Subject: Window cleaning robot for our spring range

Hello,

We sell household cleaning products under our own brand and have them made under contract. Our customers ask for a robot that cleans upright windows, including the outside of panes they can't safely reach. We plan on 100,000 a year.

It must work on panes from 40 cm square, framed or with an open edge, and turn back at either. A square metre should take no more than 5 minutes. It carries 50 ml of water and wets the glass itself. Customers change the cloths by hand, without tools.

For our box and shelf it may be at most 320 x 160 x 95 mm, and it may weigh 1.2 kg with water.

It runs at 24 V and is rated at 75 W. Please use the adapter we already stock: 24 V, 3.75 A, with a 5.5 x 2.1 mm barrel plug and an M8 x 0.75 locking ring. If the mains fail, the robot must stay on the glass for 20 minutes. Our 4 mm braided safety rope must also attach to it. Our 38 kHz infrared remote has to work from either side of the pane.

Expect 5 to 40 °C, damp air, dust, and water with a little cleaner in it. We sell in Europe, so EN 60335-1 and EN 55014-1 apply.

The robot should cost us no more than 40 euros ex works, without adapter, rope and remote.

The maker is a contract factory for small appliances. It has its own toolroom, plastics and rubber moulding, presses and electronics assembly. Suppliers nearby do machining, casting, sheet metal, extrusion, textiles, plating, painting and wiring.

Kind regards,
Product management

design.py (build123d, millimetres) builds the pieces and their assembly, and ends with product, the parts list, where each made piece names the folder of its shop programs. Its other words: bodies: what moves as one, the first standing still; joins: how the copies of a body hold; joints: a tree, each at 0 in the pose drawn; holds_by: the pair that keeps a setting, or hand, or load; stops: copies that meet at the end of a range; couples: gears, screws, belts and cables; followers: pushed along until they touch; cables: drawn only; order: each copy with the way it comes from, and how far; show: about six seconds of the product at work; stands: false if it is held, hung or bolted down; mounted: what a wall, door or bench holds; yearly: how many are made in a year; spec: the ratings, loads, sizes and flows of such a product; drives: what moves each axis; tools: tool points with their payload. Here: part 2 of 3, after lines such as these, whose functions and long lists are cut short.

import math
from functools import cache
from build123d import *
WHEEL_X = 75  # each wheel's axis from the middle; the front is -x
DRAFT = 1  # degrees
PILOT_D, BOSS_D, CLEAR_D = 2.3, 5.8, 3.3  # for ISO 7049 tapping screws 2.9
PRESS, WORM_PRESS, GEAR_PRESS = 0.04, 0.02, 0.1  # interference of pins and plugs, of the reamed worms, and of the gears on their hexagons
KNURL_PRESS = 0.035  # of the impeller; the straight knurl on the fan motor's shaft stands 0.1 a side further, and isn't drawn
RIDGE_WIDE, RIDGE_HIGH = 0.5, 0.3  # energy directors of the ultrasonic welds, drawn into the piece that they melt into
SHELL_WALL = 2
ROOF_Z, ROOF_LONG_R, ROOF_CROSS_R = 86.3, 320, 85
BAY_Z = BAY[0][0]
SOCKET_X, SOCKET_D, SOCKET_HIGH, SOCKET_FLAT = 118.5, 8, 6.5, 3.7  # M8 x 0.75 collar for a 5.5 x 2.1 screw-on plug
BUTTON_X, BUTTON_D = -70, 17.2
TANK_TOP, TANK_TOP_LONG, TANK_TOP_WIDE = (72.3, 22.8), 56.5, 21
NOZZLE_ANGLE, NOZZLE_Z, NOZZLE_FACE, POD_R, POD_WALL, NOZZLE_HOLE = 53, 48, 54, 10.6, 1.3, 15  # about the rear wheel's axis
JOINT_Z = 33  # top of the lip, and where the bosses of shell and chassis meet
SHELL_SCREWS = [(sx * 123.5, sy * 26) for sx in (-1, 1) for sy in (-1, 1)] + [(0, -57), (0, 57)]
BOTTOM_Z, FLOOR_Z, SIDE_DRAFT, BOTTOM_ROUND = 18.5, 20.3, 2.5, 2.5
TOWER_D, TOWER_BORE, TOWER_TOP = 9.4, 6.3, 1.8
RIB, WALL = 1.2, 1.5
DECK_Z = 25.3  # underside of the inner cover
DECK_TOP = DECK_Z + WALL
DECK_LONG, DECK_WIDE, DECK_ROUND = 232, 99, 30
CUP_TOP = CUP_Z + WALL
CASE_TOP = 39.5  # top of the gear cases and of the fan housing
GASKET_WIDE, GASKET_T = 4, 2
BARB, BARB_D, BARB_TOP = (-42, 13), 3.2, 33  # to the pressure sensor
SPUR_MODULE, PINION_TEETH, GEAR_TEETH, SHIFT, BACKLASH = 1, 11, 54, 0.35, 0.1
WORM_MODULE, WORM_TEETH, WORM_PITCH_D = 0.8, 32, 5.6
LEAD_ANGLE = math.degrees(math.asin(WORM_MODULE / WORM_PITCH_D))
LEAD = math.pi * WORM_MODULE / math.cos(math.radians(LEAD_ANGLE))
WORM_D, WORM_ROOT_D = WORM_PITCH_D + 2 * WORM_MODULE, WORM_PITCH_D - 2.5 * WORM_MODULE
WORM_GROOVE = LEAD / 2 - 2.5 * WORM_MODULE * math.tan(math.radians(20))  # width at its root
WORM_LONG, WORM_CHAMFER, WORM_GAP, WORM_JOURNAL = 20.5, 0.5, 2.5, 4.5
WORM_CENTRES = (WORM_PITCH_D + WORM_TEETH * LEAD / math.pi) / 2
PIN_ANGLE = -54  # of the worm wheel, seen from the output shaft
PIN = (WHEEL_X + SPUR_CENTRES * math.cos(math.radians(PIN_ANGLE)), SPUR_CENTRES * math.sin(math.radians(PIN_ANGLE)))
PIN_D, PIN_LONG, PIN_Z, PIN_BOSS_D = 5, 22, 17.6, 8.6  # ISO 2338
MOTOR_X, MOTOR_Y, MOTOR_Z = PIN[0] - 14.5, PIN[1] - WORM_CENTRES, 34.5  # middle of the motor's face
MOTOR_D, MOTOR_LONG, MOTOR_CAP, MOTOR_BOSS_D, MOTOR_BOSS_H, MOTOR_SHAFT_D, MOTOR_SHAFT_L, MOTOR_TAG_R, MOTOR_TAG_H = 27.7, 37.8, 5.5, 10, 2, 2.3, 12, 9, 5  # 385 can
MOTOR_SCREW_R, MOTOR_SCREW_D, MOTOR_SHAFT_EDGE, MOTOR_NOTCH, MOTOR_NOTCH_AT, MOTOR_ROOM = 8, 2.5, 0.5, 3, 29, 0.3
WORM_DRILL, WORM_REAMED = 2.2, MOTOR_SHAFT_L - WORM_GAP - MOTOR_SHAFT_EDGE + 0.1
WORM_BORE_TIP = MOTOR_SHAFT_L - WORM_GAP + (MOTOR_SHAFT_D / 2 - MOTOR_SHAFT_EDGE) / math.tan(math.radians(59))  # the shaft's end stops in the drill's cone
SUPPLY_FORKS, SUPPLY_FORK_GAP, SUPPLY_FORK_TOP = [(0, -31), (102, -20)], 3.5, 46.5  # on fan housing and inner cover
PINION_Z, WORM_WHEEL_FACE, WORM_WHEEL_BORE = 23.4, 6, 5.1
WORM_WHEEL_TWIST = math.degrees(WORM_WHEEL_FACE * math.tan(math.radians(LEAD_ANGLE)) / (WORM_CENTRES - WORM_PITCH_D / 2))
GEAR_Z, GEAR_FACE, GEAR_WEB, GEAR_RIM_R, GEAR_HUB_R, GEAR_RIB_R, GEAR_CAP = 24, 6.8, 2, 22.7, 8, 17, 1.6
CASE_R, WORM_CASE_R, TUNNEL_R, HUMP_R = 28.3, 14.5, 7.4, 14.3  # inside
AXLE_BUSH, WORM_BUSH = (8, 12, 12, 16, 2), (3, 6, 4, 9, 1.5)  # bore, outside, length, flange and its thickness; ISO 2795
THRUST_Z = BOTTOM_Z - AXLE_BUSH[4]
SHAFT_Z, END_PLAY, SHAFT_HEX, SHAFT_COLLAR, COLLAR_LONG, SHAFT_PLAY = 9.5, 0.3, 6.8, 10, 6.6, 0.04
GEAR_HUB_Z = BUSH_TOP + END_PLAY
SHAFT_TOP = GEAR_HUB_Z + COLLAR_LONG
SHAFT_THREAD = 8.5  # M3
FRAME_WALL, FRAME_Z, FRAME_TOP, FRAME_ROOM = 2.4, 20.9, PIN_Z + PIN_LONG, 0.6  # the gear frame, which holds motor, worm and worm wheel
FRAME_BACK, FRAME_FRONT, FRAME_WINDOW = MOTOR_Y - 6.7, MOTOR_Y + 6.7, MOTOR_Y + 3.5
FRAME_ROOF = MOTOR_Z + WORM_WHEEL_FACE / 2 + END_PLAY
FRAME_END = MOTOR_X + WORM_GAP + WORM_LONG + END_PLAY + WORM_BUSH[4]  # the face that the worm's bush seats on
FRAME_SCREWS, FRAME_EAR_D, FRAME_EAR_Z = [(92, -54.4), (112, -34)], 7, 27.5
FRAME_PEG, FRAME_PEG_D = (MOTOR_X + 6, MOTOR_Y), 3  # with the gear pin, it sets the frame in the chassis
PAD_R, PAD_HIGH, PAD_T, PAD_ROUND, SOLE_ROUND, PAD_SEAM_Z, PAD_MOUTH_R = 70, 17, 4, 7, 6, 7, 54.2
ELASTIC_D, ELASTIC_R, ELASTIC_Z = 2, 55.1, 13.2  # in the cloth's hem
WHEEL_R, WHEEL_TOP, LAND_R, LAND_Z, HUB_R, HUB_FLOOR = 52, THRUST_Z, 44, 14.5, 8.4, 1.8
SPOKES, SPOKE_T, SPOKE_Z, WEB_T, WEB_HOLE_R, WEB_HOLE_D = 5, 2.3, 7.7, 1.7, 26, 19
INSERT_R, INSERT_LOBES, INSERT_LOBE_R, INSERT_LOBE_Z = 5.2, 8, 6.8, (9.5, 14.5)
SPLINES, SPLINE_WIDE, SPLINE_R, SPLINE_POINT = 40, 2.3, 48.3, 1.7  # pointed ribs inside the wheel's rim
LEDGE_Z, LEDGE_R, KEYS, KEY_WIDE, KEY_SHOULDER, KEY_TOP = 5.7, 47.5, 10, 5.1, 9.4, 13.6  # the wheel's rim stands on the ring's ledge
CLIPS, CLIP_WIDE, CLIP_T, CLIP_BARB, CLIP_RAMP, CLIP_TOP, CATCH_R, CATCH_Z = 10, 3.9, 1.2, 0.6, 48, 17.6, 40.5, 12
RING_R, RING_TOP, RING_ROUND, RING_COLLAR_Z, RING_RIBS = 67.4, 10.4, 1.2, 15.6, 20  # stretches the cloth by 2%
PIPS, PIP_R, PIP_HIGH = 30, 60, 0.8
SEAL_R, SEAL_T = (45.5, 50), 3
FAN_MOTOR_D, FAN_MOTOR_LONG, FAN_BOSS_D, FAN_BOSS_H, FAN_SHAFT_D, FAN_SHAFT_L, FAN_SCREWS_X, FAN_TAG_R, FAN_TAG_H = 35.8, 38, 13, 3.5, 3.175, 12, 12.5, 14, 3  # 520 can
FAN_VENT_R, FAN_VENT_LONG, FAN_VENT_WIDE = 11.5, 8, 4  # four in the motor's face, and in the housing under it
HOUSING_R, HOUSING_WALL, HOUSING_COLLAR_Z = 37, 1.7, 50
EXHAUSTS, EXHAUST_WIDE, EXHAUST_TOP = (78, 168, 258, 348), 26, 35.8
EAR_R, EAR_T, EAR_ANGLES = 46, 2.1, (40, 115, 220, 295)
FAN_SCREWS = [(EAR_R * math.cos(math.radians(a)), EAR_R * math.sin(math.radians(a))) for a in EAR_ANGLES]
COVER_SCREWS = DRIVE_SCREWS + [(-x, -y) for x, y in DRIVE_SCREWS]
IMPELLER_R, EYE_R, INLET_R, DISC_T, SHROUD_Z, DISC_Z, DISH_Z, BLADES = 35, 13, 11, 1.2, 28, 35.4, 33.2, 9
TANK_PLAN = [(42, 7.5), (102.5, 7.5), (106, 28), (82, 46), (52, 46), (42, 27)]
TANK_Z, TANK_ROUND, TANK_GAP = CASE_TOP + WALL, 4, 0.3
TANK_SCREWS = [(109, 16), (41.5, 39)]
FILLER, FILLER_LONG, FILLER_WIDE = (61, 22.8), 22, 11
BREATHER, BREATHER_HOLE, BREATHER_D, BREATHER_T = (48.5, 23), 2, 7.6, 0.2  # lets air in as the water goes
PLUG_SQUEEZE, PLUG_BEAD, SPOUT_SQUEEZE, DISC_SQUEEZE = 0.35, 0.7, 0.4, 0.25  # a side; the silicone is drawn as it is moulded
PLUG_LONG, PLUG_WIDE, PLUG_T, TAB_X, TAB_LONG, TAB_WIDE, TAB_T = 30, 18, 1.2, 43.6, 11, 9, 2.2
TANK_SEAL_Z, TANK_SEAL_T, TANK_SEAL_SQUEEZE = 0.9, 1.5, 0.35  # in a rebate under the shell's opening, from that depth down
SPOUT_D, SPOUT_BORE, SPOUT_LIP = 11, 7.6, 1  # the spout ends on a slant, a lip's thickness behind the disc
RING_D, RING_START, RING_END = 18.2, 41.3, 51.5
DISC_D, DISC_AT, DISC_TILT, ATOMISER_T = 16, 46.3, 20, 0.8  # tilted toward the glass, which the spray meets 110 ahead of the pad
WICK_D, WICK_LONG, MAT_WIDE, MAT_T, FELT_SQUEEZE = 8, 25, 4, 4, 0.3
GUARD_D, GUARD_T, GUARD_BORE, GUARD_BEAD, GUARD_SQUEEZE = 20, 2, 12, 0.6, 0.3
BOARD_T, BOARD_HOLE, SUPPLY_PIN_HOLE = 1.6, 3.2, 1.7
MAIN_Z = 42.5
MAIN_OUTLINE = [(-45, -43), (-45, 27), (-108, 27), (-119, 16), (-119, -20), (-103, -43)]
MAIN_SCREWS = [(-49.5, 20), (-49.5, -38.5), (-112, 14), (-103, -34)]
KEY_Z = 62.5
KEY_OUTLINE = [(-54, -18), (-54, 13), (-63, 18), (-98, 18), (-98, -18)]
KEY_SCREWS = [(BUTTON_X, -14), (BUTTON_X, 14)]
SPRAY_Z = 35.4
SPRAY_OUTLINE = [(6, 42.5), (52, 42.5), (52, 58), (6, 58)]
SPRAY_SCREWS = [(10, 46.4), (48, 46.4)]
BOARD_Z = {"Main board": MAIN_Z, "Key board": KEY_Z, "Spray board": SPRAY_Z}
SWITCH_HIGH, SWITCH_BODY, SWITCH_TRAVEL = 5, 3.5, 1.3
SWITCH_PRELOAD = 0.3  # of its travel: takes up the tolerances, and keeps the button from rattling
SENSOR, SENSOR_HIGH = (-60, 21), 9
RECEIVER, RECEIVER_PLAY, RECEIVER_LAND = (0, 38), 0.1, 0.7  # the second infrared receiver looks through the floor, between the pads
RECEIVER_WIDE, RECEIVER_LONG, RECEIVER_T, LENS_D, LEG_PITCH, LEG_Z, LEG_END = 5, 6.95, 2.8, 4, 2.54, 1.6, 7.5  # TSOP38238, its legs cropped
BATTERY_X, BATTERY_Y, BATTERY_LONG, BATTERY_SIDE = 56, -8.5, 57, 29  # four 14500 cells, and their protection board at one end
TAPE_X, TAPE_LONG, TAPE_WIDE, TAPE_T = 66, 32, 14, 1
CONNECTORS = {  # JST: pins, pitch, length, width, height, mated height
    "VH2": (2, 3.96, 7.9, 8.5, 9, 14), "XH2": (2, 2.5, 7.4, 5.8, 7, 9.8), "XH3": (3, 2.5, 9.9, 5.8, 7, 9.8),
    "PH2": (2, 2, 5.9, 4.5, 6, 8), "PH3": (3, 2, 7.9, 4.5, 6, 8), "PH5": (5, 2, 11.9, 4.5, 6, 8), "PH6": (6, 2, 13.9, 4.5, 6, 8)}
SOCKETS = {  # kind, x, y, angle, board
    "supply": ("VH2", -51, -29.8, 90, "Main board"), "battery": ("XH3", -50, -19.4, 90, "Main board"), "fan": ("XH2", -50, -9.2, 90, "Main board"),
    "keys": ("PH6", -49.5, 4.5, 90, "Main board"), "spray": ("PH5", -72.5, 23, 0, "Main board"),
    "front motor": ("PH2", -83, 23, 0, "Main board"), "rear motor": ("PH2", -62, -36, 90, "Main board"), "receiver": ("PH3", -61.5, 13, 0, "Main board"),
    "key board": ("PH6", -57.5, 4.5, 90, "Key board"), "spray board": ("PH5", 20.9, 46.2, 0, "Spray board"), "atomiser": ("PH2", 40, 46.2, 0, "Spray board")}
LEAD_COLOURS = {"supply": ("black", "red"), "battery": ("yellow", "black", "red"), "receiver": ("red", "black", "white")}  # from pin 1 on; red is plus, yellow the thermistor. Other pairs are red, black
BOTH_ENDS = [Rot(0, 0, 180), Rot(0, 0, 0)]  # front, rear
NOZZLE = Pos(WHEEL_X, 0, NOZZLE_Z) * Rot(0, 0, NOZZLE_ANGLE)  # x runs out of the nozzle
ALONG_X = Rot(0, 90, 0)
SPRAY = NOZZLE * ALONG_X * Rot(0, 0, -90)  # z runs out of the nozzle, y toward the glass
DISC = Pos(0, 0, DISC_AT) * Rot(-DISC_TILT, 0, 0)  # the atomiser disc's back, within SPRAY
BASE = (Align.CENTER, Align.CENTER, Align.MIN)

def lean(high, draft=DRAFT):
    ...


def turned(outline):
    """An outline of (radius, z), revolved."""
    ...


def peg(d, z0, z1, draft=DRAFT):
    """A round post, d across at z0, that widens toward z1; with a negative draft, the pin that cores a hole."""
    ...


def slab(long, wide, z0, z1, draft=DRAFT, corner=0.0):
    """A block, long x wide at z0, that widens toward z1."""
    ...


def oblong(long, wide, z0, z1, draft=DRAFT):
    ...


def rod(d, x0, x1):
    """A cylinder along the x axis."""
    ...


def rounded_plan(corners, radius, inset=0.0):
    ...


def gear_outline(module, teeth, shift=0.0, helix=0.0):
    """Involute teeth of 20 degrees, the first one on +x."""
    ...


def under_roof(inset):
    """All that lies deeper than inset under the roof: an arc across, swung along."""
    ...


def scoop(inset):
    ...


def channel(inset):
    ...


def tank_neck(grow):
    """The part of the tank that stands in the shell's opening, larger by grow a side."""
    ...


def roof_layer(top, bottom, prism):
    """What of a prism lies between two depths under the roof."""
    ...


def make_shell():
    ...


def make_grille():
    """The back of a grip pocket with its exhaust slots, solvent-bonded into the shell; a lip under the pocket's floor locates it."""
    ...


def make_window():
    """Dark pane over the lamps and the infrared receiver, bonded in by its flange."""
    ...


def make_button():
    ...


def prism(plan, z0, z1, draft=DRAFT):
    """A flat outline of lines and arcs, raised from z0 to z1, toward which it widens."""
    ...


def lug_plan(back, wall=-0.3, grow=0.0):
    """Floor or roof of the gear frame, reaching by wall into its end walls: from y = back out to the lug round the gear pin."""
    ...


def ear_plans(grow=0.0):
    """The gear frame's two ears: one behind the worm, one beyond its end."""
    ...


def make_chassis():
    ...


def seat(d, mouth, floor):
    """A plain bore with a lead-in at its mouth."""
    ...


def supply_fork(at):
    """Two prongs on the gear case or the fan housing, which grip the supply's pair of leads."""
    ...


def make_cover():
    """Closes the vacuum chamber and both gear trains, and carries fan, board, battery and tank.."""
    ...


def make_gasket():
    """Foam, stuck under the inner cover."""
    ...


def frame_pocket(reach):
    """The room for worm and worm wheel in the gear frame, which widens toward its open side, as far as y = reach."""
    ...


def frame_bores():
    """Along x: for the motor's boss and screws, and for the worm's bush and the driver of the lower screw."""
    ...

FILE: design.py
def make_gear_frame():
    """Holds the motor by its face, the worm's far end in a bush, and both ends of the worm wheel's pin, so that one piece sets the mesh."""
    ear_top, outer = FRAME_EAR_Z + FRAME_WALL, FRAME_END + FRAME_WALL
    long, heel = FRAME_END - MOTOR_X - FRAME_WALL, FRAME_SCREWS[1][1] + 2.5
    with BuildPart() as head:  # of the motor's plate, for the upper screw
        with BuildSketch(Plane.YZ.offset(MOTOR_X)):
            with BuildLine():
                top = CenterArc((MOTOR_Y, MOTOR_Z + MOTOR_SCREW_R), 3.3, 20, 140)
                Polyline(top @ 1, (MOTOR_Y - 4.6, FRAME_TOP), (MOTOR_Y + 4.6, FRAME_TOP), top @ 0)
            make_face()
        extrude(amount=FRAME_WALL + 1)
        with Locations((MOTOR_X, MOTOR_Y)):
            add(slab(2 * FRAME_WALL, 12, FRAME_TOP, MOTOR_Z + HUMP_R, -0.5), mode=Mode.INTERSECT)
    with BuildPart() as body:
        with Locations(((MOTOR_X - 1 + outer) / 2, MOTOR_Y)):
            add([slab(outer - MOTOR_X + 1, FRAME_FRONT - FRAME_BACK, FRAME_EAR_Z, z, -0.5) for z in (FRAME_Z, FRAME_TOP)])
        with BuildSketch(Plane.YZ.offset(MOTOR_X)):  # squares the motor's face, and bevels the back
            Polygon((FRAME_BACK - 2.1, MOTOR_Z - 0.1), (FRAME_BACK - 2.1, FLOOR_Z), (heel, FLOOR_Z), (heel, FRAME_TOP + 2.6), (MOTOR_Y - 2.5, FRAME_TOP + 2.6), align=None)
        extrude(amount=outer + 1 - MOTOR_X, mode=Mode.INTERSECT)
        with Locations((FRAME_END + FRAME_WALL / 2, (heel + FRAME_FRONT - 1) / 2)):  # the end wall runs on under the far ear
            add(slab(FRAME_WALL, heel - FRAME_FRONT + 1, FRAME_EAR_Z, FRAME_Z, -0.5))
        with Locations((FRAME_END - long / 2, FRAME_WINDOW - 4.5)):  # the window through which the worm is greased
            add(slab(long - 0.2, 9, MOTOR_Z + 2, FRAME_TOP + 1, 0.5), mode=Mode.SUBTRACT)
        add(head.part)
        add([prism(lug_plan(FRAME_WINDOW + 0.5), FRAME_TOP, FRAME_ROOF - 0.3, 0), prism(lug_plan(FRAME_WINDOW + 0.5), FRAME_Z, PINION_Z + 0.2, 0)])
        add([prism(plan, ear_top, FRAME_EAR_Z, 0) for plan in ear_plans()])
        add(frame_pocket(PIN[1] + PIN_BOSS_D), mode=Mode.SUBTRACT)
        add(frame_bores(), mode=Mode.SUBTRACT)
        with Locations(PIN):
            add(seat(PIN_D - PRESS, FRAME_TOP, FRAME_Z), mode=Mode.SUBTRACT)
        with Locations(*FRAME_SCREWS):
            add(peg(CLEAR_D, ear_top + 1, FRAME_EAR_Z - 1, 0), mode=Mode.SUBTRACT)
        with Locations(Pos(*FRAME_PEG) * Rot(0, 0, math.degrees(math.atan2(PIN[1] - FRAME_PEG[1], PIN[0] - FRAME_PEG[0])))):
            add(oblong(FRAME_PEG_D + 0.8, FRAME_PEG_D + 0.1, PINION_Z + 1, FRAME_Z - 1, 0), mode=Mode.SUBTRACT)
    return body.part


def make_worm():
    """Single start, right hand; along z from its bored end, with a journal at the other."""
    cone = WORM_BORE_TIP - WORM_DRILL / 2 / math.tan(math.radians(59))
    outer, root = WORM_D / 2 + 0.2, WORM_ROOT_D / 2
    mouth = WORM_GROOVE / 2 + (outer - root) * math.tan(math.radians(20))
    with BuildSketch(Plane.XZ) as section:
        Polygon((root, -WORM_GROOVE / 2), (outer, -mouth), (outer, mouth), (root, WORM_GROOVE / 2), align=None)
    groove = Solid.sweep(section.sketch.face(), Edge.make_helix(LEAD, LEAD, WORM_PITCH_D / 2), is_frenet=True)
    with BuildPart() as worm:
        add(turned([(0, 0), (WORM_D / 2 - WORM_CHAMFER, 0), (WORM_D / 2, WORM_CHAMFER), (WORM_D / 2, WORM_LONG - WORM_CHAMFER), (WORM_D / 2 - WORM_CHAMFER, WORM_LONG), (0, WORM_LONG)]))
        for turn in range(-1, 9):
            add(Pos(0, 0, turn * LEAD) * groove, mode=Mode.SUBTRACT)
        add(pin(WORM_BUSH[0] - SHAFT_PLAY, WORM_LONG - 1, WORM_LONG + WORM_JOURNAL, 0.3))
        add(seat(MOTOR_SHAFT_D - WORM_PRESS, 0, WORM_REAMED), mode=Mode.SUBTRACT)
        add(turned([(0, 1), (WORM_DRILL / 2, 1), (WORM_DRILL / 2, cone), (0, WORM_BORE_TIP)]), mode=Mode.SUBTRACT)
    return worm.part


def worm_wheel_body(rim, bore):
    """Pinion, hub and cored web; rim and bore are given as moulded, or as cut."""
    low, top = MOTOR_Z - WORM_WHEEL_FACE / 2, MOTOR_Z + WORM_WHEEL_FACE / 2
    with BuildPart() as wheel:
        add(rim)
        extrude(Pos(0, 0, PINION_Z) * gear_outline(SPUR_MODULE, PINION_TEETH, SHIFT), amount=low - PINION_Z)
        add(turned([(0, PINION_Z), (6, PINION_Z), (7.2, PINION_Z + 0.7), (7.2, low), (0, low)]) + peg(40, low, top, 0), mode=Mode.INTERSECT)  # the pinion's teeth lead in
        add(turned([(4.2, top), (4.3, low + 1.8), (9.8, low + 1.8), (9.9, top)]), mode=Mode.SUBTRACT)
        add(bore, mode=Mode.SUBTRACT)
    return wheel.part


def make_worm_wheel():
    start = Pos(0, 0, MOTOR_Z - WORM_WHEEL_FACE / 2) * gear_outline(WORM_MODULE, WORM_TEETH, helix=LEAD_ANGLE)
    teeth = Solid.extrude_linear_with_rotation(start, (0, 0, MOTOR_Z - WORM_WHEEL_FACE / 2), (0, 0, WORM_WHEEL_FACE), WORM_WHEEL_TWIST)
    return worm_wheel_body(teeth, seat(WORM_WHEEL_BORE, PINION_Z, MOTOR_Z + WORM_WHEEL_FACE / 2))


def hexagon(across, z0, z1, draft=0):
    with BuildPart() as prism:
        with BuildSketch(Plane.XY.offset(z0)):
            RegularPolygon(across / 2, 6, major_radius=False)
        extrude(amount=z1 - z0, taper=-draft)
    return prism.part


def hexagon_seat(across, mouth, floor, draft=0):
    """A hexagonal socket, that far across at its lower end, with a cone that leads into it."""
    with BuildPart() as socket:
        add(hexagon(across, min(mouth, floor), max(mouth, floor), draft))
        wide = (across + 2 * lean(mouth - floor, draft)) / math.sqrt(3) + 0.1
        add(turned([(0, mouth), (wide, mouth), (0, mouth + math.copysign(wide, floor - mouth))]))
    return socket.part


def make_output_gear():
    """Dished over the bush's boss; pressed down the shaft's hexagon until its cap stops on the shaft's end."""
    top, cap = GEAR_Z + GEAR_FACE, SHAFT_TOP + GEAR_CAP
    with BuildPart() as rib:
        add(turned([(GEAR_HUB_R - 1, top - 1), (GEAR_RIB_R, top - 1), (GEAR_RIB_R - 0.1, top + 0.5), (GEAR_HUB_R - 1, SHAFT_TOP)]))
        with Locations((GEAR_RIB_R / 2 + 2, 0)):
            add(slab(GEAR_RIB_R, RIB, SHAFT_TOP, top - 1), mode=Mode.INTERSECT)
    with BuildPart() as gear:
        extrude(Pos(0, 0, GEAR_Z) * gear_outline(SPUR_MODULE, GEAR_TEETH, -SHIFT), amount=GEAR_FACE)
        add(peg(2 * GEAR_RIM_R, top - GEAR_WEB, GEAR_Z, 2), mode=Mode.SUBTRACT)
        add(peg(2 * GEAR_HUB_R - 0.2, cap, top - 1))
        with PolarLocations(0, 6):
            add(rib.part)
        add(hexagon_seat(SHAFT_COLLAR - GEAR_PRESS, GEAR_HUB_Z, SHAFT_TOP), mode=Mode.SUBTRACT)
    return gear.part


def make_shaft():
    with BuildPart() as shaft:
        add(hexagon(SHAFT_COLLAR, GEAR_HUB_Z, SHAFT_TOP))
        add(hexagon(SHAFT_HEX, SHAFT_Z, THRUST_Z))
        add(turned([(0, SHAFT_Z), (SHAFT_HEX / 2 - 0.2, SHAFT_Z), (SHAFT_COLLAR, SHAFT_Z + SHAFT_COLLAR - SHAFT_HEX / 2 + 0.2),
                    (SHAFT_COLLAR, SHAFT_TOP - SHAFT_COLLAR / 2 - 0.2), (SHAFT_COLLAR / 2 - 0.2, SHAFT_TOP), (0, SHAFT_TOP)]), mode=Mode.INTERSECT)  # both ends lead in
        add(peg(AXLE_BUSH[0] - SHAFT_PLAY, THRUST_Z, GEAR_HUB_Z, 0))
        add(peg(3, SHAFT_Z, SHAFT_Z + SHAFT_THREAD, 0), mode=Mode.SUBTRACT)
        add(turned([(0, SHAFT_Z), (1.25, SHAFT_Z), (1.25, SHAFT_Z + SHAFT_THREAD + 1.5), (0, SHAFT_Z + SHAFT_THREAD + 2.25)]), mode=Mode.SUBTRACT)
    return shaft.part


# ================================================================ wheels and pads
def hub_insert():
    """The outside of the wheel's hub insert."""
    low, top = INSERT_LOBE_Z
    with BuildPart() as insert:
        add(turned([(0, SHAFT_Z - HUB_FLOOR), (INSERT_R - 0.05, SHAFT_Z - HUB_FLOOR), (INSERT_R + 0.05, low), (INSERT_R - 0.08, THRUST_Z), (0, THRUST_Z)]))
        with PolarLocations(INSERT_LOBE_R - 1.2, INSERT_LOBES):
            add(slab(2.4, 1.8, low, top, -DRAFT, 0.5))
    return insert.part


def hub_hollow():
    return [hexagon_seat(SHAFT_HEX + 0.02, THRUST_Z, SHAFT_Z, 0.6), peg(CLEAR_D, SHAFT_Z + 1, SHAFT_Z - HUB_FLOOR - 1)]


def make_wheel_hub():
    """Die-cast, with the wheel moulded round its lobes: it takes the shaft's hexagon and the screw's clamp in metal.."""
    with BuildPart() as hub:
        add(hub_insert())
        add(hub_hollow(), mode=Mode.SUBTRACT)
    return hub.part


def pointed(wide, long, base, shoulder, tip):
    """A tooth along z, long in x and wide in y, whose end is a ridge."""
    with BuildPart() as tooth:
        for z, share in ((base, 1), (shoulder, 1), (tip, 0)):
            with BuildSketch(Plane.XY.offset(z)):
                Rectangle(long - 2 * lean(z - base), share * (wide - 2 * lean(z - base)) or 0.2)
        loft(ruled=True)
    return tooth.part


def wheel_body():
    """A ribbed, pierced web carries the torque. The air passes through it and round it; the rim seals on the pad ring, and the land runs on the wheel seal."""
    hub_z, web_z = SHAFT_Z - HUB_FLOOR, LAND_Z - WEB_T
    with BuildPart() as wheel:
        add(turned([(WHEEL_R - 2, LEDGE_Z), (WHEEL_R - 0.6, LEDGE_Z), (WHEEL_R, LEDGE_Z + 1), (WHEEL_R - 0.2, WHEEL_TOP), (LAND_R + 0.1, WHEEL_TOP), (LAND_R, LAND_Z), (WHEEL_R - 2.2, LAND_Z)]))
        add(turned([(0, hub_z), (HUB_R - 0.1, hub_z), (HUB_R, web_z - 0.8), (HUB_R + 0.8, web_z), (CATCH_R - 2, web_z), (CATCH_R - 1.9, CATCH_Z), (CATCH_R - 0.7, CATCH_Z),
                    (CATCH_R - 0.03, CATCH_Z + 1.2), (CATCH_R, LAND_Z), (HUB_R, LAND_Z), (HUB_R - 0.1, THRUST_Z), (0, THRUST_Z)]))  # the clips catch on the web's edge
        with PolarLocations(WEB_HOLE_R, SPOKES):
            add(peg(WEB_HOLE_D, LAND_Z + 1, web_z - 1), mode=Mode.SUBTRACT)
        with PolarLocations((HUB_R + WHEEL_R - 2) / 2, SPOKES, 180 / SPOKES):
            add(pointed(SPOKE_T, WHEEL_R - HUB_R - 0.2, LAND_Z, SPOKE_Z + SPLINE_POINT, SPOKE_Z))
        with PolarLocations(SPLINE_R + 1.2, SPLINES):
            add(pointed(SPLINE_WIDE, 2.6, LAND_Z, LEDGE_Z + 0.3 + SPLINE_POINT, LEDGE_Z + 0.3))
    return wheel.part


def make_wheel():
    """Moulded over its hub.."""
    with BuildPart() as wheel:
        add(wheel_body())
        add(hub_insert(), mode=Mode.SUBTRACT)
    return wheel.part


def clip_face():
    """Radius and height of the corners up a clip's inner face: its foot, its neck, and the tip of its barb. The barb's ramp lies on the edge of the wheel's web."""
    rise = math.tan(math.radians(CLIP_RAMP))
    return [(CATCH_R + 0.9, PAD_T), (CATCH_R + 0.3, LAND_Z - 0.3 * rise), (CATCH_R - CLIP_BARB, LAND_Z + CLIP_BARB * rise)]


def make_pad_ring():
    """Holds the cloth taut. Its clips and keys stand inside the wheel's rim, so that no slit lets air by.
    The collar's flare centres it, and the points of keys and clips turn it into the nearest of forty seats before the barbs touch.."""
    inner, outer, top = WHEEL_R + 0.7, RING_R, RING_TOP
    foot, neck, tip = clip_face()
    with BuildPart() as clip:
        add(turned([foot, neck, tip, (tip[0] + 0.02, tip[1] + 0.2), (neck[0] + 0.5, CLIP_TOP), (neck[0] + 1, CLIP_TOP), (foot[0] + CLIP_T, LEDGE_Z + 0.8), (foot[0] + CLIP_T + 0.8, LEDGE_Z),
                    (LEDGE_R + 0.5, LEDGE_Z), (LEDGE_R + 0.5, PAD_T)]))
        with Locations((LAND_R, 0)):
            add(pointed(CLIP_WIDE, 14, PAD_T, LAND_Z, CLIP_TOP), mode=Mode.INTERSECT)
    with BuildPart() as ring:
        with BuildSketch(Plane.XZ) as section:
            Polygon((LEDGE_R, PAD_T), (outer, PAD_T), (outer - 0.1, top), (outer - 1.5, top), (outer - 1.7, LEDGE_Z), (inner + 1.45, LEDGE_Z), (inner + 1.3, RING_COLLAR_Z),
                    (inner + 0.8, RING_COLLAR_Z), (inner + 0.13, RING_COLLAR_Z - 1.5), (inner, LEDGE_Z), (LEDGE_R, LEDGE_Z), align=None)
            fillet(section.vertices().group_by(Axis.X)[-1], RING_ROUND)
        revolve(axis=Axis.Z)
        with PolarLocations((inner + outer) / 2, RING_RIBS, 180 / RING_RIBS):
            add(slab(outer - inner - 2, 1, top + 1.4, LEDGE_Z - 0.3))
        with PolarLocations(0, CLIPS, 180 / SPLINES):  # each lies in line with a gap between two splines, and so beside the wheel's ribs
            add(clip.part)
        with PolarLocations(SPLINE_R + 0.5, KEYS, 180 / KEYS + 180 / SPLINES):  # each fills the gap between two splines
            add(pointed(KEY_WIDE, 1.6, LEDGE_Z, KEY_SHOULDER, KEY_TOP))
        with PolarLocations(PIP_R, PIPS):  # bed into the cloth, and take it round
            add(peg(1.2, PAD_T - PIP_HIGH, PAD_T, 15))
    return ring.part


def bonnet(inset):
    """The pad as one solid; with an inset, the room inside its cloth."""
    with BuildPart() as body:
        add(peg(2 * (PAD_R - inset), inset, PAD_HIGH - inset, 0))
        for end, radius in ((-1, PAD_ROUND), (0, SOLE_ROUND)):
            fillet(body.faces().filter_by(Plane.XY).sort_by(Axis.Z)[end].edges(), radius - inset)
    return body.part


def make_pad_skirt():
    """Microfibre pile, sewn round the sole; it wraps over the ring, and the elastic in its hem draws it in to the ring's collar."""
    with BuildPart() as skirt:
        add(bonnet(0))
        add(bonnet(PAD_T), mode=Mode.SUBTRACT)
        split(bisect_by=Plane.XY.offset(PAD_SEAM_Z))
        Cylinder(PAD_MOUTH_R, PAD_HIGH + 1, align=BASE, mode=Mode.SUBTRACT)
        fillet(skirt.edges(Select.NEW).filter_by(GeomType.CIRCLE).sort_by(Axis.Z)[0], PAD_T - 0.1)
    return skirt.part


def make_pad_sole():
    """The microfibre that wipes the glass, and that the air passes through."""
    with BuildPart() as sole:
        add(bonnet(0))
        add(bonnet(PAD_T), mode=Mode.SUBTRACT)
        split(bisect_by=Plane.XY.offset(PAD_SEAM_Z), keep=Keep.BOTTOM)
    return sole.part


def make_seal():
    """Soft foam (5 kPa), stuck under the chassis."""
    # The land runs on a skin of polyester film that the foam is sold with, and that isn't drawn
    with BuildPart() as seal:
        with BuildSketch():
            Circle(SEAL_R[1])
            Circle(SEAL_R[0], mode=Mode.SUBTRACT)
        extrude(amount=SEAL_T)
    return seal.part


# ================================================================ fan
def exhausts(out=3.0):
    return [Rot(0, 0, angle) * Pos(HOUSING_R - 4 + out / 2, 0) * slab(8 + out, EXHAUST_WIDE, EXHAUST_TOP, DECK_Z, 4) for angle in EXHAUSTS]


def fan_vents(z0, z1, draft):
    """The swirl behind the impeller draws about 0.5 l/s of air through the motor, in at its end cap and out here; it costs no suction."""
    return [Rot(0, 0, angle) * Pos(FAN_VENT_R, 0) * oblong(FAN_VENT_WIDE, FAN_VENT_LONG, z0, z1, draft) for angle in (55, 125, 235, 305)]


def make_fan_housing():
    outer, ceiling = HOUSING_R + HOUSING_WALL, CASE_TOP - HOUSING_WALL
    collar = FAN_MOTOR_D / 2 + 0.4
    with BuildPart() as housing:
        with BuildSketch(Plane.XZ) as section:
            Polygon((FAN_BOSS_D / 2 + 0.05, ceiling), (HOUSING_R - 0.2, ceiling), (HOUSING_R, DECK_TOP), (outer - 0.1, DECK_TOP), (outer, CUP_TOP), (outer - 0.2, CASE_TOP),
                    (collar + RIB + 0.2, CASE_TOP), (collar + RIB + 0.1, HOUSING_COLLAR_Z), (collar + 0.15, HOUSING_COLLAR_Z), (collar, CASE_TOP), (FAN_BOSS_D / 2 + 0.05, CASE_TOP), align=None)
            fillet(section.vertices().filter_by(lambda v: v.X > HOUSING_R and v.Y > ceiling), 2)
            fillet(section.vertices().filter_by(lambda v: v.X > collar + 5 and abs(v.Y - ceiling) < 0.01), 0.6)
        revolve(axis=Axis.Z)
        for angle in EAR_ANGLES:
            with Locations(Rot(0, 0, angle)):
                add(Pos(EAR_R - 5.5, 0) * oblong(19, 8, CUP_TOP, CUP_TOP + EAR_T, -DRAFT) - peg(2 * HOUSING_R + 1, DECK_Z, CASE_TOP, 0))
                add(Pos(EAR_R, 0) * peg(CLEAR_D, CUP_TOP - 1, CUP_TOP + 3), mode=Mode.SUBTRACT)
        add(supply_fork(SUPPLY_FORKS[0]))
        add(exhausts() + fan_vents(CASE_TOP + 1, ceiling - 1, DRAFT), mode=Mode.SUBTRACT)
        with Locations((-FAN_SCREWS_X, 0), (FAN_SCREWS_X, 0)):
            add(peg(CLEAR_D, CASE_TOP + 1, ceiling - 1), mode=Mode.SUBTRACT)
    return housing.part


def back_disc(low, high):
    """The impeller's dished back, between two heights over its underside."""
    line = [(0, DISH_Z), (17, DISH_Z), (22, DISC_Z), (IMPELLER_R, DISC_Z)]
    return turned([(r, z + low) for r, z in line] + [(r, z + high) for r, z in line[::-1]])


def make_impeller():
    tips, shaft_end = SHROUD_Z + DISC_T, CASE_TOP - FAN_SHAFT_L
    line = [(EYE_R + 2, 0), (24.5, 32), (IMPELLER_R - 0.7, 56)]  # radius and angle along a blade, which is swept back
    with BuildPart() as blade:
        for z, thick in ((tips, 1), (DISC_Z + 0.6, 1.2)):
            with BuildSketch(Plane.XY.offset(z)):
                with BuildLine() as middle:
                    ThreePointArc(*[(r * math.cos(math.radians(a)), r * math.sin(math.radians(a))) for r, a in line])
                SlotArc(middle.edge(), thick)
        loft(ruled=True)
        add(back_disc(0.5, 9), mode=Mode.SUBTRACT)
        for z, thick in ((tips - RIDGE_HIGH, 0.1), (tips, RIDGE_WIDE)):
            with BuildSketch(Plane.XY.offset(z)):
                SlotArc(middle.edge(), thick)
        loft(ruled=True)
    with BuildPart() as impeller:
        add(back_disc(0, DISC_T))
        add(peg(6.8, shaft_end - DISC_T, DISH_Z + 0.5, 3))
        with PolarLocations(0, BLADES):
            add(blade.part)
        add(seat(FAN_SHAFT_D - KNURL_PRESS, DISH_Z + DISC_T, shaft_end), mode=Mode.SUBTRACT)  # its floor stops on the shaft's end
    return impeller.part


def make_shroud():
    """Closes the blades; its raised eye centres it for welding."""
    top = SHROUD_Z + DISC_T
    with BuildPart() as shroud:
        add(turned([(EYE_R, SHROUD_Z), (IMPELLER_R, SHROUD_Z), (IMPELLER_R, top), (EYE_R + 1.4, top), (EYE_R + 1.1, top + 0.8), (EYE_R + 0.1, top + 0.8)]))
    return shroud.part

# ================================================================ tank and nozzle
def tank_prism(inset, z0, z1):
    with BuildPart() as prism:
        for z in (z0, z1):
            with BuildSketch(Plane.XY.offset(z)):
                add(rounded_plan(TANK_PLAN, TANK_ROUND, inset + math.tan(math.radians(DRAFT)) * (z - TANK_Z)))
        loft(ruled=True)
    return prism.part


@cache
def tank_body(inset):
    """The tank as one solid, which follows the shell from inside and fills its opening; with an inset, its room."""
    depth = SHELL_WALL + TANK_GAP + inset
    with BuildPart() as body:
        add(tank_prism(inset, TANK_Z - inset, ROOF_Z))
        add(under_roof(depth), mode=Mode.INTERSECT)
        add([scoop(depth + 0.3), channel(depth + 0.1)], mode=Mode.SUBTRACT)
        add(tank_neck(-inset) & under_roof(inset))
    return body.part


def filler(grow, low=60, high=90):
    return Pos(*FILLER) * oblong(FILLER_LONG + 2 * grow, FILLER_WIDE + 2 * grow, low, high, 0)


def behind_disc(gap):
    """Within SPRAY, all that lies more than gap behind the atomiser disc."""
    return DISC * peg(2 * RING_D, -gap, -2 * WICK_LONG, 0)


def make_tank():
    with BuildPart() as tank:
        add(tank_body(0))
        with Locations(SPRAY):
            add(peg(SPOUT_D, 39.8, RING_END, 0) & behind_disc(SPOUT_LIP))
        add(tank_body(WALL), mode=Mode.SUBTRACT)
        with Locations(NOZZLE):
            add(rod(SPOUT_BORE, 37, RING_END), mode=Mode.SUBTRACT)
        add(filler(0), mode=Mode.SUBTRACT)
    return tank.part


def make_tank_floor():
    """Welded under the tank, which its tongue centres.."""
    with BuildPart() as floor:
        with BuildSketch(Plane.XY.offset(CASE_TOP)):
            add(rounded_plan(TANK_PLAN, TANK_ROUND))
            for (x, y), angle in zip(TANK_SCREWS, (180, -28)):
                with Locations(Pos(x, y) * Rot(0, 0, angle)):
                    SlotCenterPoint((4, 0), (0, 0), 7)
            with Locations(*TANK_SCREWS):
                Circle(CLEAR_D / 2, mode=Mode.SUBTRACT)
            with Locations(BREATHER):
                Circle(BREATHER_HOLE / 2, mode=Mode.SUBTRACT)
        extrude(amount=WALL)
        with BuildSketch(Plane.XY.offset(TANK_Z)):
            add(rounded_plan(TANK_PLAN, TANK_ROUND, WALL + 0.1))
            add(rounded_plan(TANK_PLAN, TANK_ROUND, WALL + 0.1 + RIB), mode=Mode.SUBTRACT)
        extrude(amount=1.2)
        outer, inner = [[Pos(0, 0, z) * rounded_plan(TANK_PLAN, TANK_ROUND, (WALL + side * wide) / 2).face() for z, wide in ((TANK_Z, RIDGE_WIDE), (TANK_Z + RIDGE_HIGH, 0.1))] for side in (-1, 1)]
        add(loft(outer, ruled=True, mode=Mode.PRIVATE) - loft(inner, ruled=True, mode=Mode.PRIVATE))
        with Locations(NOZZLE * Pos(DISC_AT - WICK_LONG - RIB / 2 + FELT_SQUEEZE, 0, -NOZZLE_Z)):  # presses the wick against the disc
            add(slab(RIB, 5, NOZZLE_Z + 2, TANK_Z - 0.5, 0.5))
    return floor.part


def make_wick_mat():
    """Felt, pressed inside the tank floor's tongue all round: in any heading it dips into the last of the water, and the wick lies on it.."""
    with BuildPart() as mat:
        with BuildSketch():
            with Locations((-TANK_TOP[0], -TANK_TOP[1])):
                add(rounded_plan(TANK_PLAN, TANK_ROUND, WALL + 0.1 + RIB - FELT_SQUEEZE))
                add(rounded_plan(TANK_PLAN, TANK_ROUND + 3.5, WALL + 0.1 + RIB + MAT_WIDE), mode=Mode.SUBTRACT)
        extrude(amount=MAT_T)
    return mat.part


def make_wick():
    """A fibre rod, its end cut on the slant of the disc. Along z from the rear wheel's axis.."""
    with BuildPart() as wick:
        add(peg(WICK_D, DISC_AT - WICK_LONG, RING_END, 0))
        add(behind_disc(0), mode=Mode.INTERSECT)
    return wick.part


def make_tank_seal():
    """Silicone, stretched round the tank's neck: the shell's rebate squeezes it by a quarter, and keeps spilt water out.."""
    with BuildPart() as seal:
        add(roof_layer(TANK_SEAL_Z + 0.1, SHELL_WALL + TANK_GAP, tank_neck(TANK_SEAL_T - 0.1)))
        add(tank_neck(-0.1), mode=Mode.SUBTRACT)
    return seal.part


def make_filler_plug():
    """Silicone: a flat cap with a pull tab, and a hollow stopper with a bead under the tank's top."""
    with BuildPart() as plug:
        add((Pos(*FILLER) * oblong(PLUG_LONG, PLUG_WIDE, 60, 90, 0)) & under_roof(-PLUG_T))
        fillet(plug.faces().sort_by(Axis.Z)[-1].edges(), 0.6)
        with BuildPart() as tab:
            with BuildSketch(Plane.XY.offset(60)):  # round at its tip, and square where it stands on the cap
                with Locations((TAB_X, FILLER[1])):
                    SlotOverall(TAB_LONG, TAB_WIDE)
                with Locations((TAB_X + TAB_LONG / 4, FILLER[1])):
                    RectangleRounded(TAB_LONG / 2 + 0.4, TAB_WIDE, 1.2)
            extrude(amount=30)
            add(under_roof(-TAB_T), mode=Mode.INTERSECT)
            fillet(tab.faces().sort_by(Axis.Z)[-1].edges(), 0.8)
        add(under_roof(0), mode=Mode.SUBTRACT)
        add(roof_layer(-0.5, WALL + 0.3, filler(PLUG_SQUEEZE)))
        add(roof_layer(WALL + 0.1, WALL + 1.6, filler(PLUG_BEAD)))
        add(filler(-1.4) & under_roof(0.2), mode=Mode.SUBTRACT)
    return plug.part


def make_atomiser_ring():
    """Silicone: grips the spout, whose slant clocks it, and holds the disc in a tilted groove."""
    lip, groove = DISC_D / 2 - 1.8, DISC_D / 2 - DISC_SQUEEZE
    with BuildPart() as ring:
        add(peg(RING_D, RING_START, RING_END, 0))
        add(peg(SPOUT_D - 2 * SPOUT_SQUEEZE, RING_START, RING_END, 0) & behind_disc(SPOUT_LIP), mode=Mode.SUBTRACT)
        add(peg(SPOUT_BORE, RING_START, RING_END, 0), mode=Mode.SUBTRACT)
        add(peg(2 * lip, RING_START, RING_END, 0) - behind_disc(-ATOMISER_T / 2), mode=Mode.SUBTRACT)
        with Locations(DISC):
            add(peg(2 * groove, DISC_SQUEEZE, ATOMISER_T, 0), mode=Mode.SUBTRACT)
            with Locations((0, 0, ATOMISER_T + 0.7)):  # grips the disc's two leads
                add(Rot(0, 0, 90) * rod(1.5, lip - 1.5, RING_D), mode=Mode.SUBTRACT)
    return ring.part


def make_nozzle_guard():
    """Silicone: rings the way out of the spray; its bead snaps behind the shell's wall. Along z from the rear wheel's axis."""
    sleeve, catch, front = NOZZLE_HOLE / 2, NOZZLE_FACE - POD_WALL - 0.1, NOZZLE_FACE + GUARD_T
    with BuildPart() as guard:
        add(turned([(GUARD_BORE / 2, NOZZLE_FACE), (GUARD_BORE / 2 + 1.3, front), (GUARD_D / 2, front), (GUARD_D / 2, NOZZLE_FACE), (sleeve, NOZZLE_FACE), (sleeve, catch),
                    (sleeve + GUARD_BEAD, catch), (sleeve + GUARD_BEAD, catch - 0.4), (sleeve - 0.2, RING_END - GUARD_SQUEEZE), (GUARD_BORE / 2 + 0.2, RING_END - GUARD_SQUEEZE)]))
        fillet(guard.edges().filter_by(GeomType.CIRCLE).group_by(Axis.Z)[-1].sort_by(SortBy.RADIUS)[-1], 0.8)
    return guard.part


# ================================================================ boards, bare
def board(corners, holes, pins=()):
    with BuildPart() as plate:
        with BuildSketch():
            Polygon(*corners, align=None)
            with Locations(*holes):
                Circle(BOARD_HOLE / 2, mode=Mode.SUBTRACT)
            for place in pins:
                with Locations(place):
                    Circle(SUPPLY_PIN_HOLE / 2, mode=Mode.SUBTRACT)
        extrude(amount=BOARD_T, dir=(0, 0, 1))
    return plate.part


def make_main_board():
    kind, x, y, *_ = SOCKETS["supply"]
    return board(MAIN_OUTLINE, MAIN_SCREWS, [(x, y + side * CONNECTORS[kind][1] / 2) for side in (-1, 1)])


def make_key_board():
    return board(KEY_OUTLINE, KEY_SCREWS)


def make_spray_board():
    return board(SPRAY_OUTLINE, SPRAY_SCREWS)


def make_battery_tape():
    with BuildPart() as tape:
        with BuildSketch():
            RectangleRounded(TAPE_LONG, TAPE_WIDE, 2)
        extrude(amount=TAPE_T)
    return tape.part


# ================================================================ bought parts
def can_motor(d, long, boss_d, boss_h, shaft_d, tag_r, tag_h, screw_r, screw_d, vents):
    """A brushed motor's can: its face on z = 0, its terminals at the far end, on y."""
    with BuildPart() as motor:
        add(peg(d, 0, MOTOR_CAP - long, 0))
        fillet(motor.faces().sort_by(Axis.Z)[-1].edges(), 0.9)
        add(peg(d - 0.8, MOTOR_CAP - long, -long, 0))
        add(peg(boss_d, 0, boss_h, 0))
        add(peg(boss_d, -long, -long - 2.5, 0))
        add(peg(shaft_d + 0.04, boss_h, -8, 0), mode=Mode.SUBTRACT)
        with Locations((0, -tag_r, -long - tag_h / 2), (0, tag_r, -long - tag_h / 2)):
            Box(2.8, 0.5, tag_h)
        with BuildSketch(Plane.XY.offset(-long)):  # cooling slots
            with PolarLocations(d * 0.29, 4, 45):
                SlotOverall(d * 0.2, d * 0.06, rotation=90)
        extrude(amount=2, mode=Mode.SUBTRACT)
        add(vents, mode=Mode.SUBTRACT)
        with Locations((-screw_r, 0), (screw_r, 0)):
            add(peg(screw_d, 0, -5, 0), mode=Mode.SUBTRACT)
    return motor.part


def pin(d, z0, z1, edge=0.2):
    with BuildPart() as body:
        add(peg(d, z0, z1, 0))
        chamfer(body.edges().filter_by(GeomType.CIRCLE), edge)
    return body.part


def make_bush(bore, outside, long, flange, flange_t):
    """Its flange seats on z = 0, with its body below."""
    with BuildPart() as bush:
        with Locations((0, 0, flange_t - long)):
            Cylinder(outside / 2, long, align=BASE)
        Cylinder(flange / 2, flange_t, align=BASE)
        Cylinder(bore / 2, 3 * long, mode=Mode.SUBTRACT)
        rims = bush.edges().filter_by(GeomType.CIRCLE).group_by(Axis.Z)
        chamfer(rims[0] + rims[-1], flange_t / 5)
    return bush.part


def make_screw(d, long, head_d, point, head=2.4):
    """Pan head with a cross recess."""
    with BuildPart() as screw:
        add(turned([(0, -long), (d / 2 - min(point, d / 2 - 0.3), -long), (d / 2, point - long), (d / 2, 0), (head_d / 2, 0), (head_d / 2, head), (0, head)]))
        fillet(screw.faces().sort_by(Axis.Z)[-1].edges(), 1.1)
        with Locations((0, 0, head)):
            Box(3, 0.7, 3, mode=Mode.SUBTRACT)
            Box(0.7, 3, 3, mode=Mode.SUBTRACT)
    return screw.part


def make_socket():
    """Its shoulder on z = 0."""
    top = SHELL_WALL + SOCKET_HIGH
    with BuildPart() as socket:
        add(pin(SOCKET_D, -1, top, 0.4))
        add(slab(SOCKET_D + 1, 2 * SOCKET_FLAT, 0, top, 0), mode=Mode.INTERSECT)
        add(peg(10, 0, -7, 0))
        add(turned([(1, top), (2.85, top), (2.85, -1), (1, -1)]), mode=Mode.SUBTRACT)
        add(peg(3, top, top - 1.5, 0), mode=Mode.SUBTRACT)
        with Locations((0, -2.5, -9), (0, 2.5, -9)):
            Box(2.2, 0.4, 4)
    return socket.part


def make_socket_nut():
    with BuildPart() as nut:
        add(hexagon(10, 0, 2))
        add(peg(SOCKET_D, 0, 2, 0), mode=Mode.SUBTRACT)
    return nut.part


def make_battery():
    with BuildPart() as battery:
        with BuildSketch(Plane.YZ):
            RectangleRounded(BATTERY_SIDE, BATTERY_SIDE, BATTERY_SIDE / 4)
        extrude(amount=BATTERY_LONG / 2, both=True)
        fillet(battery.faces().filter_by(Axis.X).edges(), 1.5)
    return battery.part


def make_switch():
    with BuildPart() as switch:
        Box(6, 6, SWITCH_BODY, align=BASE)
        with GridLocations(7, 4, 2, 2):
            Box(1.5, 0.7, 0.3, align=BASE)
        add(peg(3.7, SWITCH_BODY, SWITCH_BODY - 0.8 - SWITCH_TRAVEL, 0), mode=Mode.SUBTRACT)
    return switch.part


def make_sensor():
    with BuildPart() as sensor:
        Box(7, 7, 3.5, align=BASE)
        add(peg(BARB_D, 3.5, SENSOR_HIGH, 0))
        add(peg(1, 3.5, SENSOR_HIGH, 0), mode=Mode.SUBTRACT)
    return sensor.part


def make_receiver():
    """Its face on z = 0, with the lens below, and its legs toward +y: output, ground and supply, from -x on."""
    foot = RECEIVER_LONG - RECEIVER_WIDE / 2
    with BuildPart() as receiver:
        Sphere(LENS_D / 2)
        with Locations((0, foot - RECEIVER_LONG / 2)):
            Box(RECEIVER_WIDE, RECEIVER_LONG, RECEIVER_T, align=BASE)
        with Locations((0, (foot + LEG_END) / 2, LEG_Z)):
            with GridLocations(LEG_PITCH, 0, 3, 1):
                Box(0.5, LEG_END - foot, 0.4)
    return receiver.part


def make_header(kind):
    """A shrouded board socket, with the slot that keys its plug."""
    _, _, long, wide, high, _ = CONNECTORS[kind]
    with BuildPart() as header:
        Box(long, wide, high, align=BASE)
        with Locations((0, 0, 1.8)):
            Box(long - 1.2, wide - 1.2, high, align=BASE, mode=Mode.SUBTRACT)
        with Locations((0, wide / 2, 2.5)):
            Box(1.6, 2, high, align=BASE, mode=Mode.SUBTRACT)
    return header.part


def make_plug(kind):
    _, _, long, wide, high, mated = CONNECTORS[kind]
    with BuildPart() as plug:
        with Locations((0, 0, 1.8)):
            Box(long - 1.2 + PRESS, wide - 1.2 + PRESS, mated - 1.8, align=BASE)
        with Locations((0, 0, mated - 0.8)):
            Box(long, wide - 1.2, 0.8, align=BASE)
        with Locations((0, wide / 2 - 0.5, 3)):
            Box(1.4, 1, high - 3, align=BASE)
    return plug.part


# ================================================================ places
def socket_place(name):
    _, x, y, angle, on = SOCKETS[name]
    return Pos(x, y, BOARD_Z[on] + BOARD_T) * Rot(0, 0, angle)


def sockets_of(kind):
    return [socket_place(name) for name in SOCKETS if SOCKETS[name][0] == kind]


PINION_TURN = PIN_ANGLE + 180 + 180 / PINION_TEETH  # a gap faces the output gear's tooth
MESH_X = PIN[0] + math.radians((PINION_TURN + WORM_WHEEL_TWIST / 2 + 90) % (360 / WORM_TEETH)) * (WORM_CENTRES - WORM_PITCH_D / 2)
WORM_TURN = 90 - 360 * (MESH_X - MOTOR_X - WORM_GAP) / LEAD  # the groove meets the worm wheel's tooth
AXLES = [end * Pos(WHEEL_X, 0) * Rot(0, 0, PIN_ANGLE) for end in BOTH_ENDS]
MOTORS = [end * Pos(MOTOR_X, MOTOR_Y, MOTOR_Z) * ALONG_X for end in BOTH_ENDS]
FAN = Pos(0, 0, CASE_TOP) * Rot(180, 0, 0)
FROM_BELOW = Rot(180, 0, 0)
SWITCH = Pos(BUTTON_X, 0, KEY_Z + BOARD_T)
SCREW_PLACES = {"gear frames": [end * Pos(*at, FRAME_EAR_Z + FRAME_WALL) for end in BOTH_ENDS for at in FRAME_SCREWS],
                "cover": [Pos(*at, CUP_TOP) for at in COVER_SCREWS], "fan": [Pos(*at, CUP_TOP + EAR_T) for at in FAN_SCREWS],
                "main board": [Pos(*at, MAIN_Z + BOARD_T) for at in MAIN_SCREWS], "spray board": [Pos(*at, SPRAY_Z + BOARD_T) for at in SPRAY_SCREWS],
                "tank": [Pos(*at, TANK_Z) for at in TANK_SCREWS],
                "key board": [Pos(*at, KEY_Z) * FROM_BELOW for at in KEY_SCREWS], "shell": [Pos(*at, JOINT_Z - TOWER_TOP) * FROM_BELOW for at in SHELL_SCREWS]}

if __name__ == "__main__":
    axle_bush, worm_bush, gear_pin, gear_frame = make_bush(*AXLE_BUSH), make_bush(*WORM_BUSH), pin(PIN_D, 0, PIN_LONG, 0.5), make_gear_frame()
    can_windows = [Pos(side * MOTOR_D / 2, 0, -MOTOR_NOTCH_AT) * Box(3, MOTOR_NOTCH, 4) for side in (-1, 1)]
    motor = can_motor(MOTOR_D, MOTOR_LONG, MOTOR_BOSS_D, MOTOR_BOSS_H, MOTOR_SHAFT_D, MOTOR_TAG_R, MOTOR_TAG_H, MOTOR_SCREW_R, MOTOR_SCREW_D, can_windows)
    fan_motor = can_motor(FAN_MOTOR_D, FAN_MOTOR_LONG, FAN_BOSS_D, FAN_BOSS_H, FAN_SHAFT_D, FAN_TAG_R, FAN_TAG_H, FAN_SCREWS_X, 3, fan_vents(1, -FAN_MOTOR_LONG - 1, 0))
    motor_shaft, fan_shaft = pin(MOTOR_SHAFT_D, -7.9, MOTOR_SHAFT_L, MOTOR_SHAFT_EDGE), pin(FAN_SHAFT_D, -7.9, FAN_SHAFT_L)
    worm, worm_wheel, output_gear, shaft = make_worm(), make_worm_wheel(), make_output_gear(), make_shaft()
    wheel, pad_ring, skirt, sole, seal = make_wheel(), make_pad_ring(), make_pad_skirt(), make_pad_sole(), make_seal()
    wheel_hub, elastic, grille = make_wheel_hub(), Torus(ELASTIC_R, ELASTIC_D / 2), make_grille()
    tapping_screw, m3_screw, face_screw = make_screw(2.9, 9.5, 5.5, 2.3), make_screw(3, 6, 5.6, 0.36), make_screw(MOTOR_SCREW_D, 5, 5, 0.3, 2.1)
    headers, plugs = {kind: make_header(kind) for kind in CONNECTORS}, {kind: make_plug(kind) for kind in CONNECTORS}
    assembly = Compound(children=[
        Location() * make_chassis(),  # Chassis-1
        Location() * make_shell(),  # Shell-1
        *[end * grille for end in BOTH_ENDS],  # Vent grille
        Location() * make_cover(),  # Inner cover-1
        Pos(0, 0, DECK_Z - GASKET_T) * make_gasket(),  # Chamber gasket-1
        *[axle * Pos(0, 0, BOTTOM_Z) * FROM_BELOW * axle_bush for axle in AXLES],  # Axle bush
        *[end * gear_frame for end in BOTH_ENDS],  # Gear frame
        *[place * Pos(0, 0, FRAME_END - MOTOR_X) * FROM_BELOW * worm_bush for place in MOTORS],  # Worm bush
        *[end * Pos(*PIN, PIN_Z) * gear_pin for end in BOTH_ENDS],  # Gear pin
        *[place * motor for place in MOTORS],  # Drive motor
        *[place * motor_shaft for place in MOTORS],  # Drive motor shaft
        *[place * Pos(side * MOTOR_SCREW_R, 0, FRAME_WALL) * face_screw for place in MOTORS for side in (-1, 1)],  # Drive screw with nylon patch
        *[place * Pos(0, 0, WORM_GAP) * Rot(0, 0, WORM_TURN) * worm for place in MOTORS],  # Worm
        *[end * Pos(*PIN) * Rot(0, 0, PINION_TURN) * worm_wheel for end in BOTH_ENDS],  # Worm wheel
        *[axle * output_gear for axle in AXLES],  # Output gear
        *[axle * shaft for axle in AXLES],  # Output shaft
        *[axle * Pos(0, 0, BOTTOM_Z - SEAL_T) * seal for axle in AXLES],  # Wheel seal
        *[axle * wheel for axle in AXLES],  # Wheel
        *[axle * wheel_hub for axle in AXLES],  # Wheel hub
        *[axle * Pos(0, 0, SHAFT_Z - HUB_FLOOR) * FROM_BELOW * m3_screw for axle in AXLES],  # Wheel screw with nylon patch
        *[axle * pad_ring for axle in AXLES],  # Pad ring
        *[axle * skirt for axle in AXLES],  # Pad skirt
        *[axle * sole for axle in AXLES],  # Pad sole
        *[axle * Pos(0, 0, ELASTIC_Z) * elastic for axle in AXLES],  # Hem elastic
        Location() * make_fan_housing(),  # Fan housing-1
        FAN * fan_motor,  # Fan motor-1
        FAN * fan_shaft,  # Fan motor shaft-1
        *[Pos(x, 0, CASE_TOP - HOUSING_WALL) * FROM_BELOW * m3_screw for x in (-FAN_SCREWS_X, FAN_SCREWS_X)],  # Motor screw with nylon patch
        Location() * make_impeller(),  # Impeller-1
        Location() * make_shroud(),  # Impeller shroud-1
        Location() * make_tank(),  # Tank-1
        Location() * make_tank_floor(),  # Tank floor-1
        Location() * make_tank_seal(),  # Tank seal-1
        Pos(*TANK_TOP, TANK_Z) * make_wick_mat(),  # Wick mat-1
        SPRAY * make_wick(),  # Wick-1
        Pos(*BREATHER, CASE_TOP - BREATHER_T) * peg(BREATHER_D, 0, BREATHER_T, 0),  # Breather-1
        Location() * make_filler_plug(),  # Filler plug-1
        SPRAY * make_atomiser_ring(),  # Atomiser ring-1
        SPRAY * DISC * peg(DISC_D, 0, ATOMISER_T, 0),  # Atomiser disc-1
        SPRAY * make_nozzle_guard(),  # Nozzle guard-1
        Location() * make_window(),  # Window-1
        Location() * make_button(),  # Button-1
        Pos(SOCKET_X, 0, BAY_Z - SHELL_WALL) * make_socket(),  # Power socket-1
        Pos(SOCKET_X, 0, BAY_Z) * Rot(0, 0, 30) * make_socket_nut(),  # Socket nut-1
        Pos(0, 0, MAIN_Z) * make_main_board(),  # Main board-1
        Pos(*SENSOR, MAIN_Z + BOARD_T) * make_sensor(),  # Pressure sensor-1
        Pos(0, 0, SPRAY_Z) * make_spray_board(),  # Spray board-1
        Pos(0, 0, KEY_Z) * make_key_board(),  # Key board-1
        Pos(*RECEIVER, FLOOR_Z) * make_receiver(),  # Infrared receiver-1
        SWITCH * make_switch(),  # Switch-1
        SWITCH * Pos(0, 0, -SWITCH_PRELOAD) * pin(3.5, SWITCH_BODY - 0.8, SWITCH_HIGH, 0.15),  # Switch plunger-1
        *[place * headers["VH2"] for place in sockets_of("VH2")],  # Header VH2
        *[place * headers["XH2"] for place in sockets_of("XH2")],  # Header XH2
        *[place * headers["XH3"] for place in sockets_of("XH3")],  # Header XH3
        *[place * headers["PH2"] for place in sockets_of("PH2")],  # Header PH2
        *[place * headers["PH3"] for place in sockets_of("PH3")],  # Header PH3
        *[place * headers["PH5"] for place in sockets_of("PH5")],  # Header PH5
        *[place * headers["PH6"] for place in sockets_of("PH6")],  # Header PH6
        *[place * plugs["VH2"] for place in sockets_of("VH2")],  # Plug VH2
        *[place * plugs["XH2"] for place in sockets_of("XH2")],  # Plug XH2
        *[place * plugs["XH3"] for place in sockets_of("XH3")],  # Plug XH3
        *[place * plugs["PH2"] for place in sockets_of("PH2")],  # Plug PH2
        *[place * plugs["PH3"] for place in sockets_of("PH3")],  # Plug PH3
        *[place * plugs["PH5"] for place in sockets_of("PH5")],  # Plug PH5
        *[place * plugs["PH6"] for place in sockets_of("PH6")],  # Plug PH6
        Pos(TAPE_X, BATTERY_Y, CASE_TOP) * make_battery_tape(),  # Battery tape-1
        Pos(BATTERY_X, BATTERY_Y, CASE_TOP + TAPE_T + BATTERY_SIDE / 2) * make_battery(),  # Battery-1
        *[place * tapping_screw for places in SCREW_PLACES.values() for place in places],  # Tapping screw
    ])


# ================================================================ leads
def lead(d, finish, corners):
    """A lead along straight runs, with a bend at each corner."""
    points, through = [Vector(*corner) for corner in corners], []
    for k, (a, b) in enumerate(zip(points, points[1:])):
        way, long = (b - a).normalized(), (b - a).length
        start, end = k > 0, k < len(points) - 2
        bend = min(long / (start + end or 1), 6 * d)
        for point in (a + way * bend * start, b - way * bend * end):
            if not through or (point - Vector(*through[-1][1])).length > 1:
                through.append(["body", list(point), list(way)])
    return {"d": d, "finish": finish, "through": through}


def harness(d, socket, rise, corners, last, spread):
    """The leads of a plug: up by rise, along the corners, to the last points, where they lie twice the spread apart."""
    pins, pitch, _, _, _, mated = CONNECTORS[SOCKETS[socket][0]]
    colours, leads = LEAD_COLOURS.get(socket, ("red", "black") if pins == 2 else ("white",) * pins), []
    for colour, side in zip(colours, range(pins - 1, -pins, -2)):
        first = [(socket_place(socket) * Pos(-side * pitch / 2, 0, mated + up)).position for up in (0, rise)]
        middle = [Vector(*corner) + Vector(0.3, -0.5, 0.3) * side * d for corner in corners]
        leads.append(lead(d, f"{colour} plastic", first + middle + [Vector(*point) + Vector(*spread) * side for point in last]))
    return leads


def ribbon():
    """From the key board to the main board; its loop under the key board lets the shell be lifted off."""
    pins, pitch, _, _, _, mated = CONNECTORS["PH6"]
    leads = []
    for k in range(pins):
        a, b = [(socket_place(name) * Pos((k - (pins - 1) / 2) * pitch, 0, mated)).position for name in ("key board", "keys")]
        loop = [(a.X, a.Z + 4), (b.X, a.Z + 4), (b.X, KEY_Z - 3), (-100, KEY_Z - 3), (-100, b.Z), (-68, b.Z), (-58, b.Z + 4), (b.X, b.Z + 4)]
        leads.append(lead(1, "white plastic", [a, *[(x, a.Y, z) for x, z in loop], b]))
    return leads


TAG_X, TAG_Z = MOTOR_X - MOTOR_LONG - 3, MOTOR_Z - 1.4
RISER_Y = DECK_WIDE / 2 + 1.3  # the receiver's leads come up past the inner cover's edge
DISC_TAB = (SPRAY * DISC * Pos(0, DISC_D / 2 - 1.8, ATOMISER_T + 0.7)).position
DISC_EXIT = (SPRAY * DISC * Pos(0, RING_D, ATOMISER_T + 0.7)).position


# ================================================================ the product
def made(folder, material, finish, **more):
    return {"folder": folder, "material": material, "finish": finish, **more}


def bought(name, material, finish, grams, **more):
    return {"bought": name, "material": material, "finish": finish, "grams": grams, **more}


def thread(male, d, pitch, start, end):
    return {"male": male, "d": d, "pitch": pitch, "from": list(start), "to": list(end)}


def both(*names):
    return [f"{name}-{k}" for name in names for k in (1, 2)]


def screws(use):
    uses = [name for name, places in SCREW_PLACES.items() for _ in places]
    return [f"Tapping screw-{k + 1}" for k, name in enumerate(uses) if name == use]


def connector(part, socket):
    kind = SOCKETS[socket][0]
    return f"{part} {kind}-{[name for name in SOCKETS if SOCKETS[name][0] == kind].index(socket) + 1}"


def connectors(part, *boards):
    return [connector(part, name) for name, row in SOCKETS.items() if row[-1] in boards]


def put(copies, way=None, travel=40):
    return {"put": copies, **({"from": list(way), "travel": travel} if way else {})}


def copies_in(steps):
    return [copy for step in steps for copy in step.get("put") or copies_in(step["steps"]) if not copy.startswith("@")]


UP, DOWN = (0, 0, 1), (0, 0, -1)
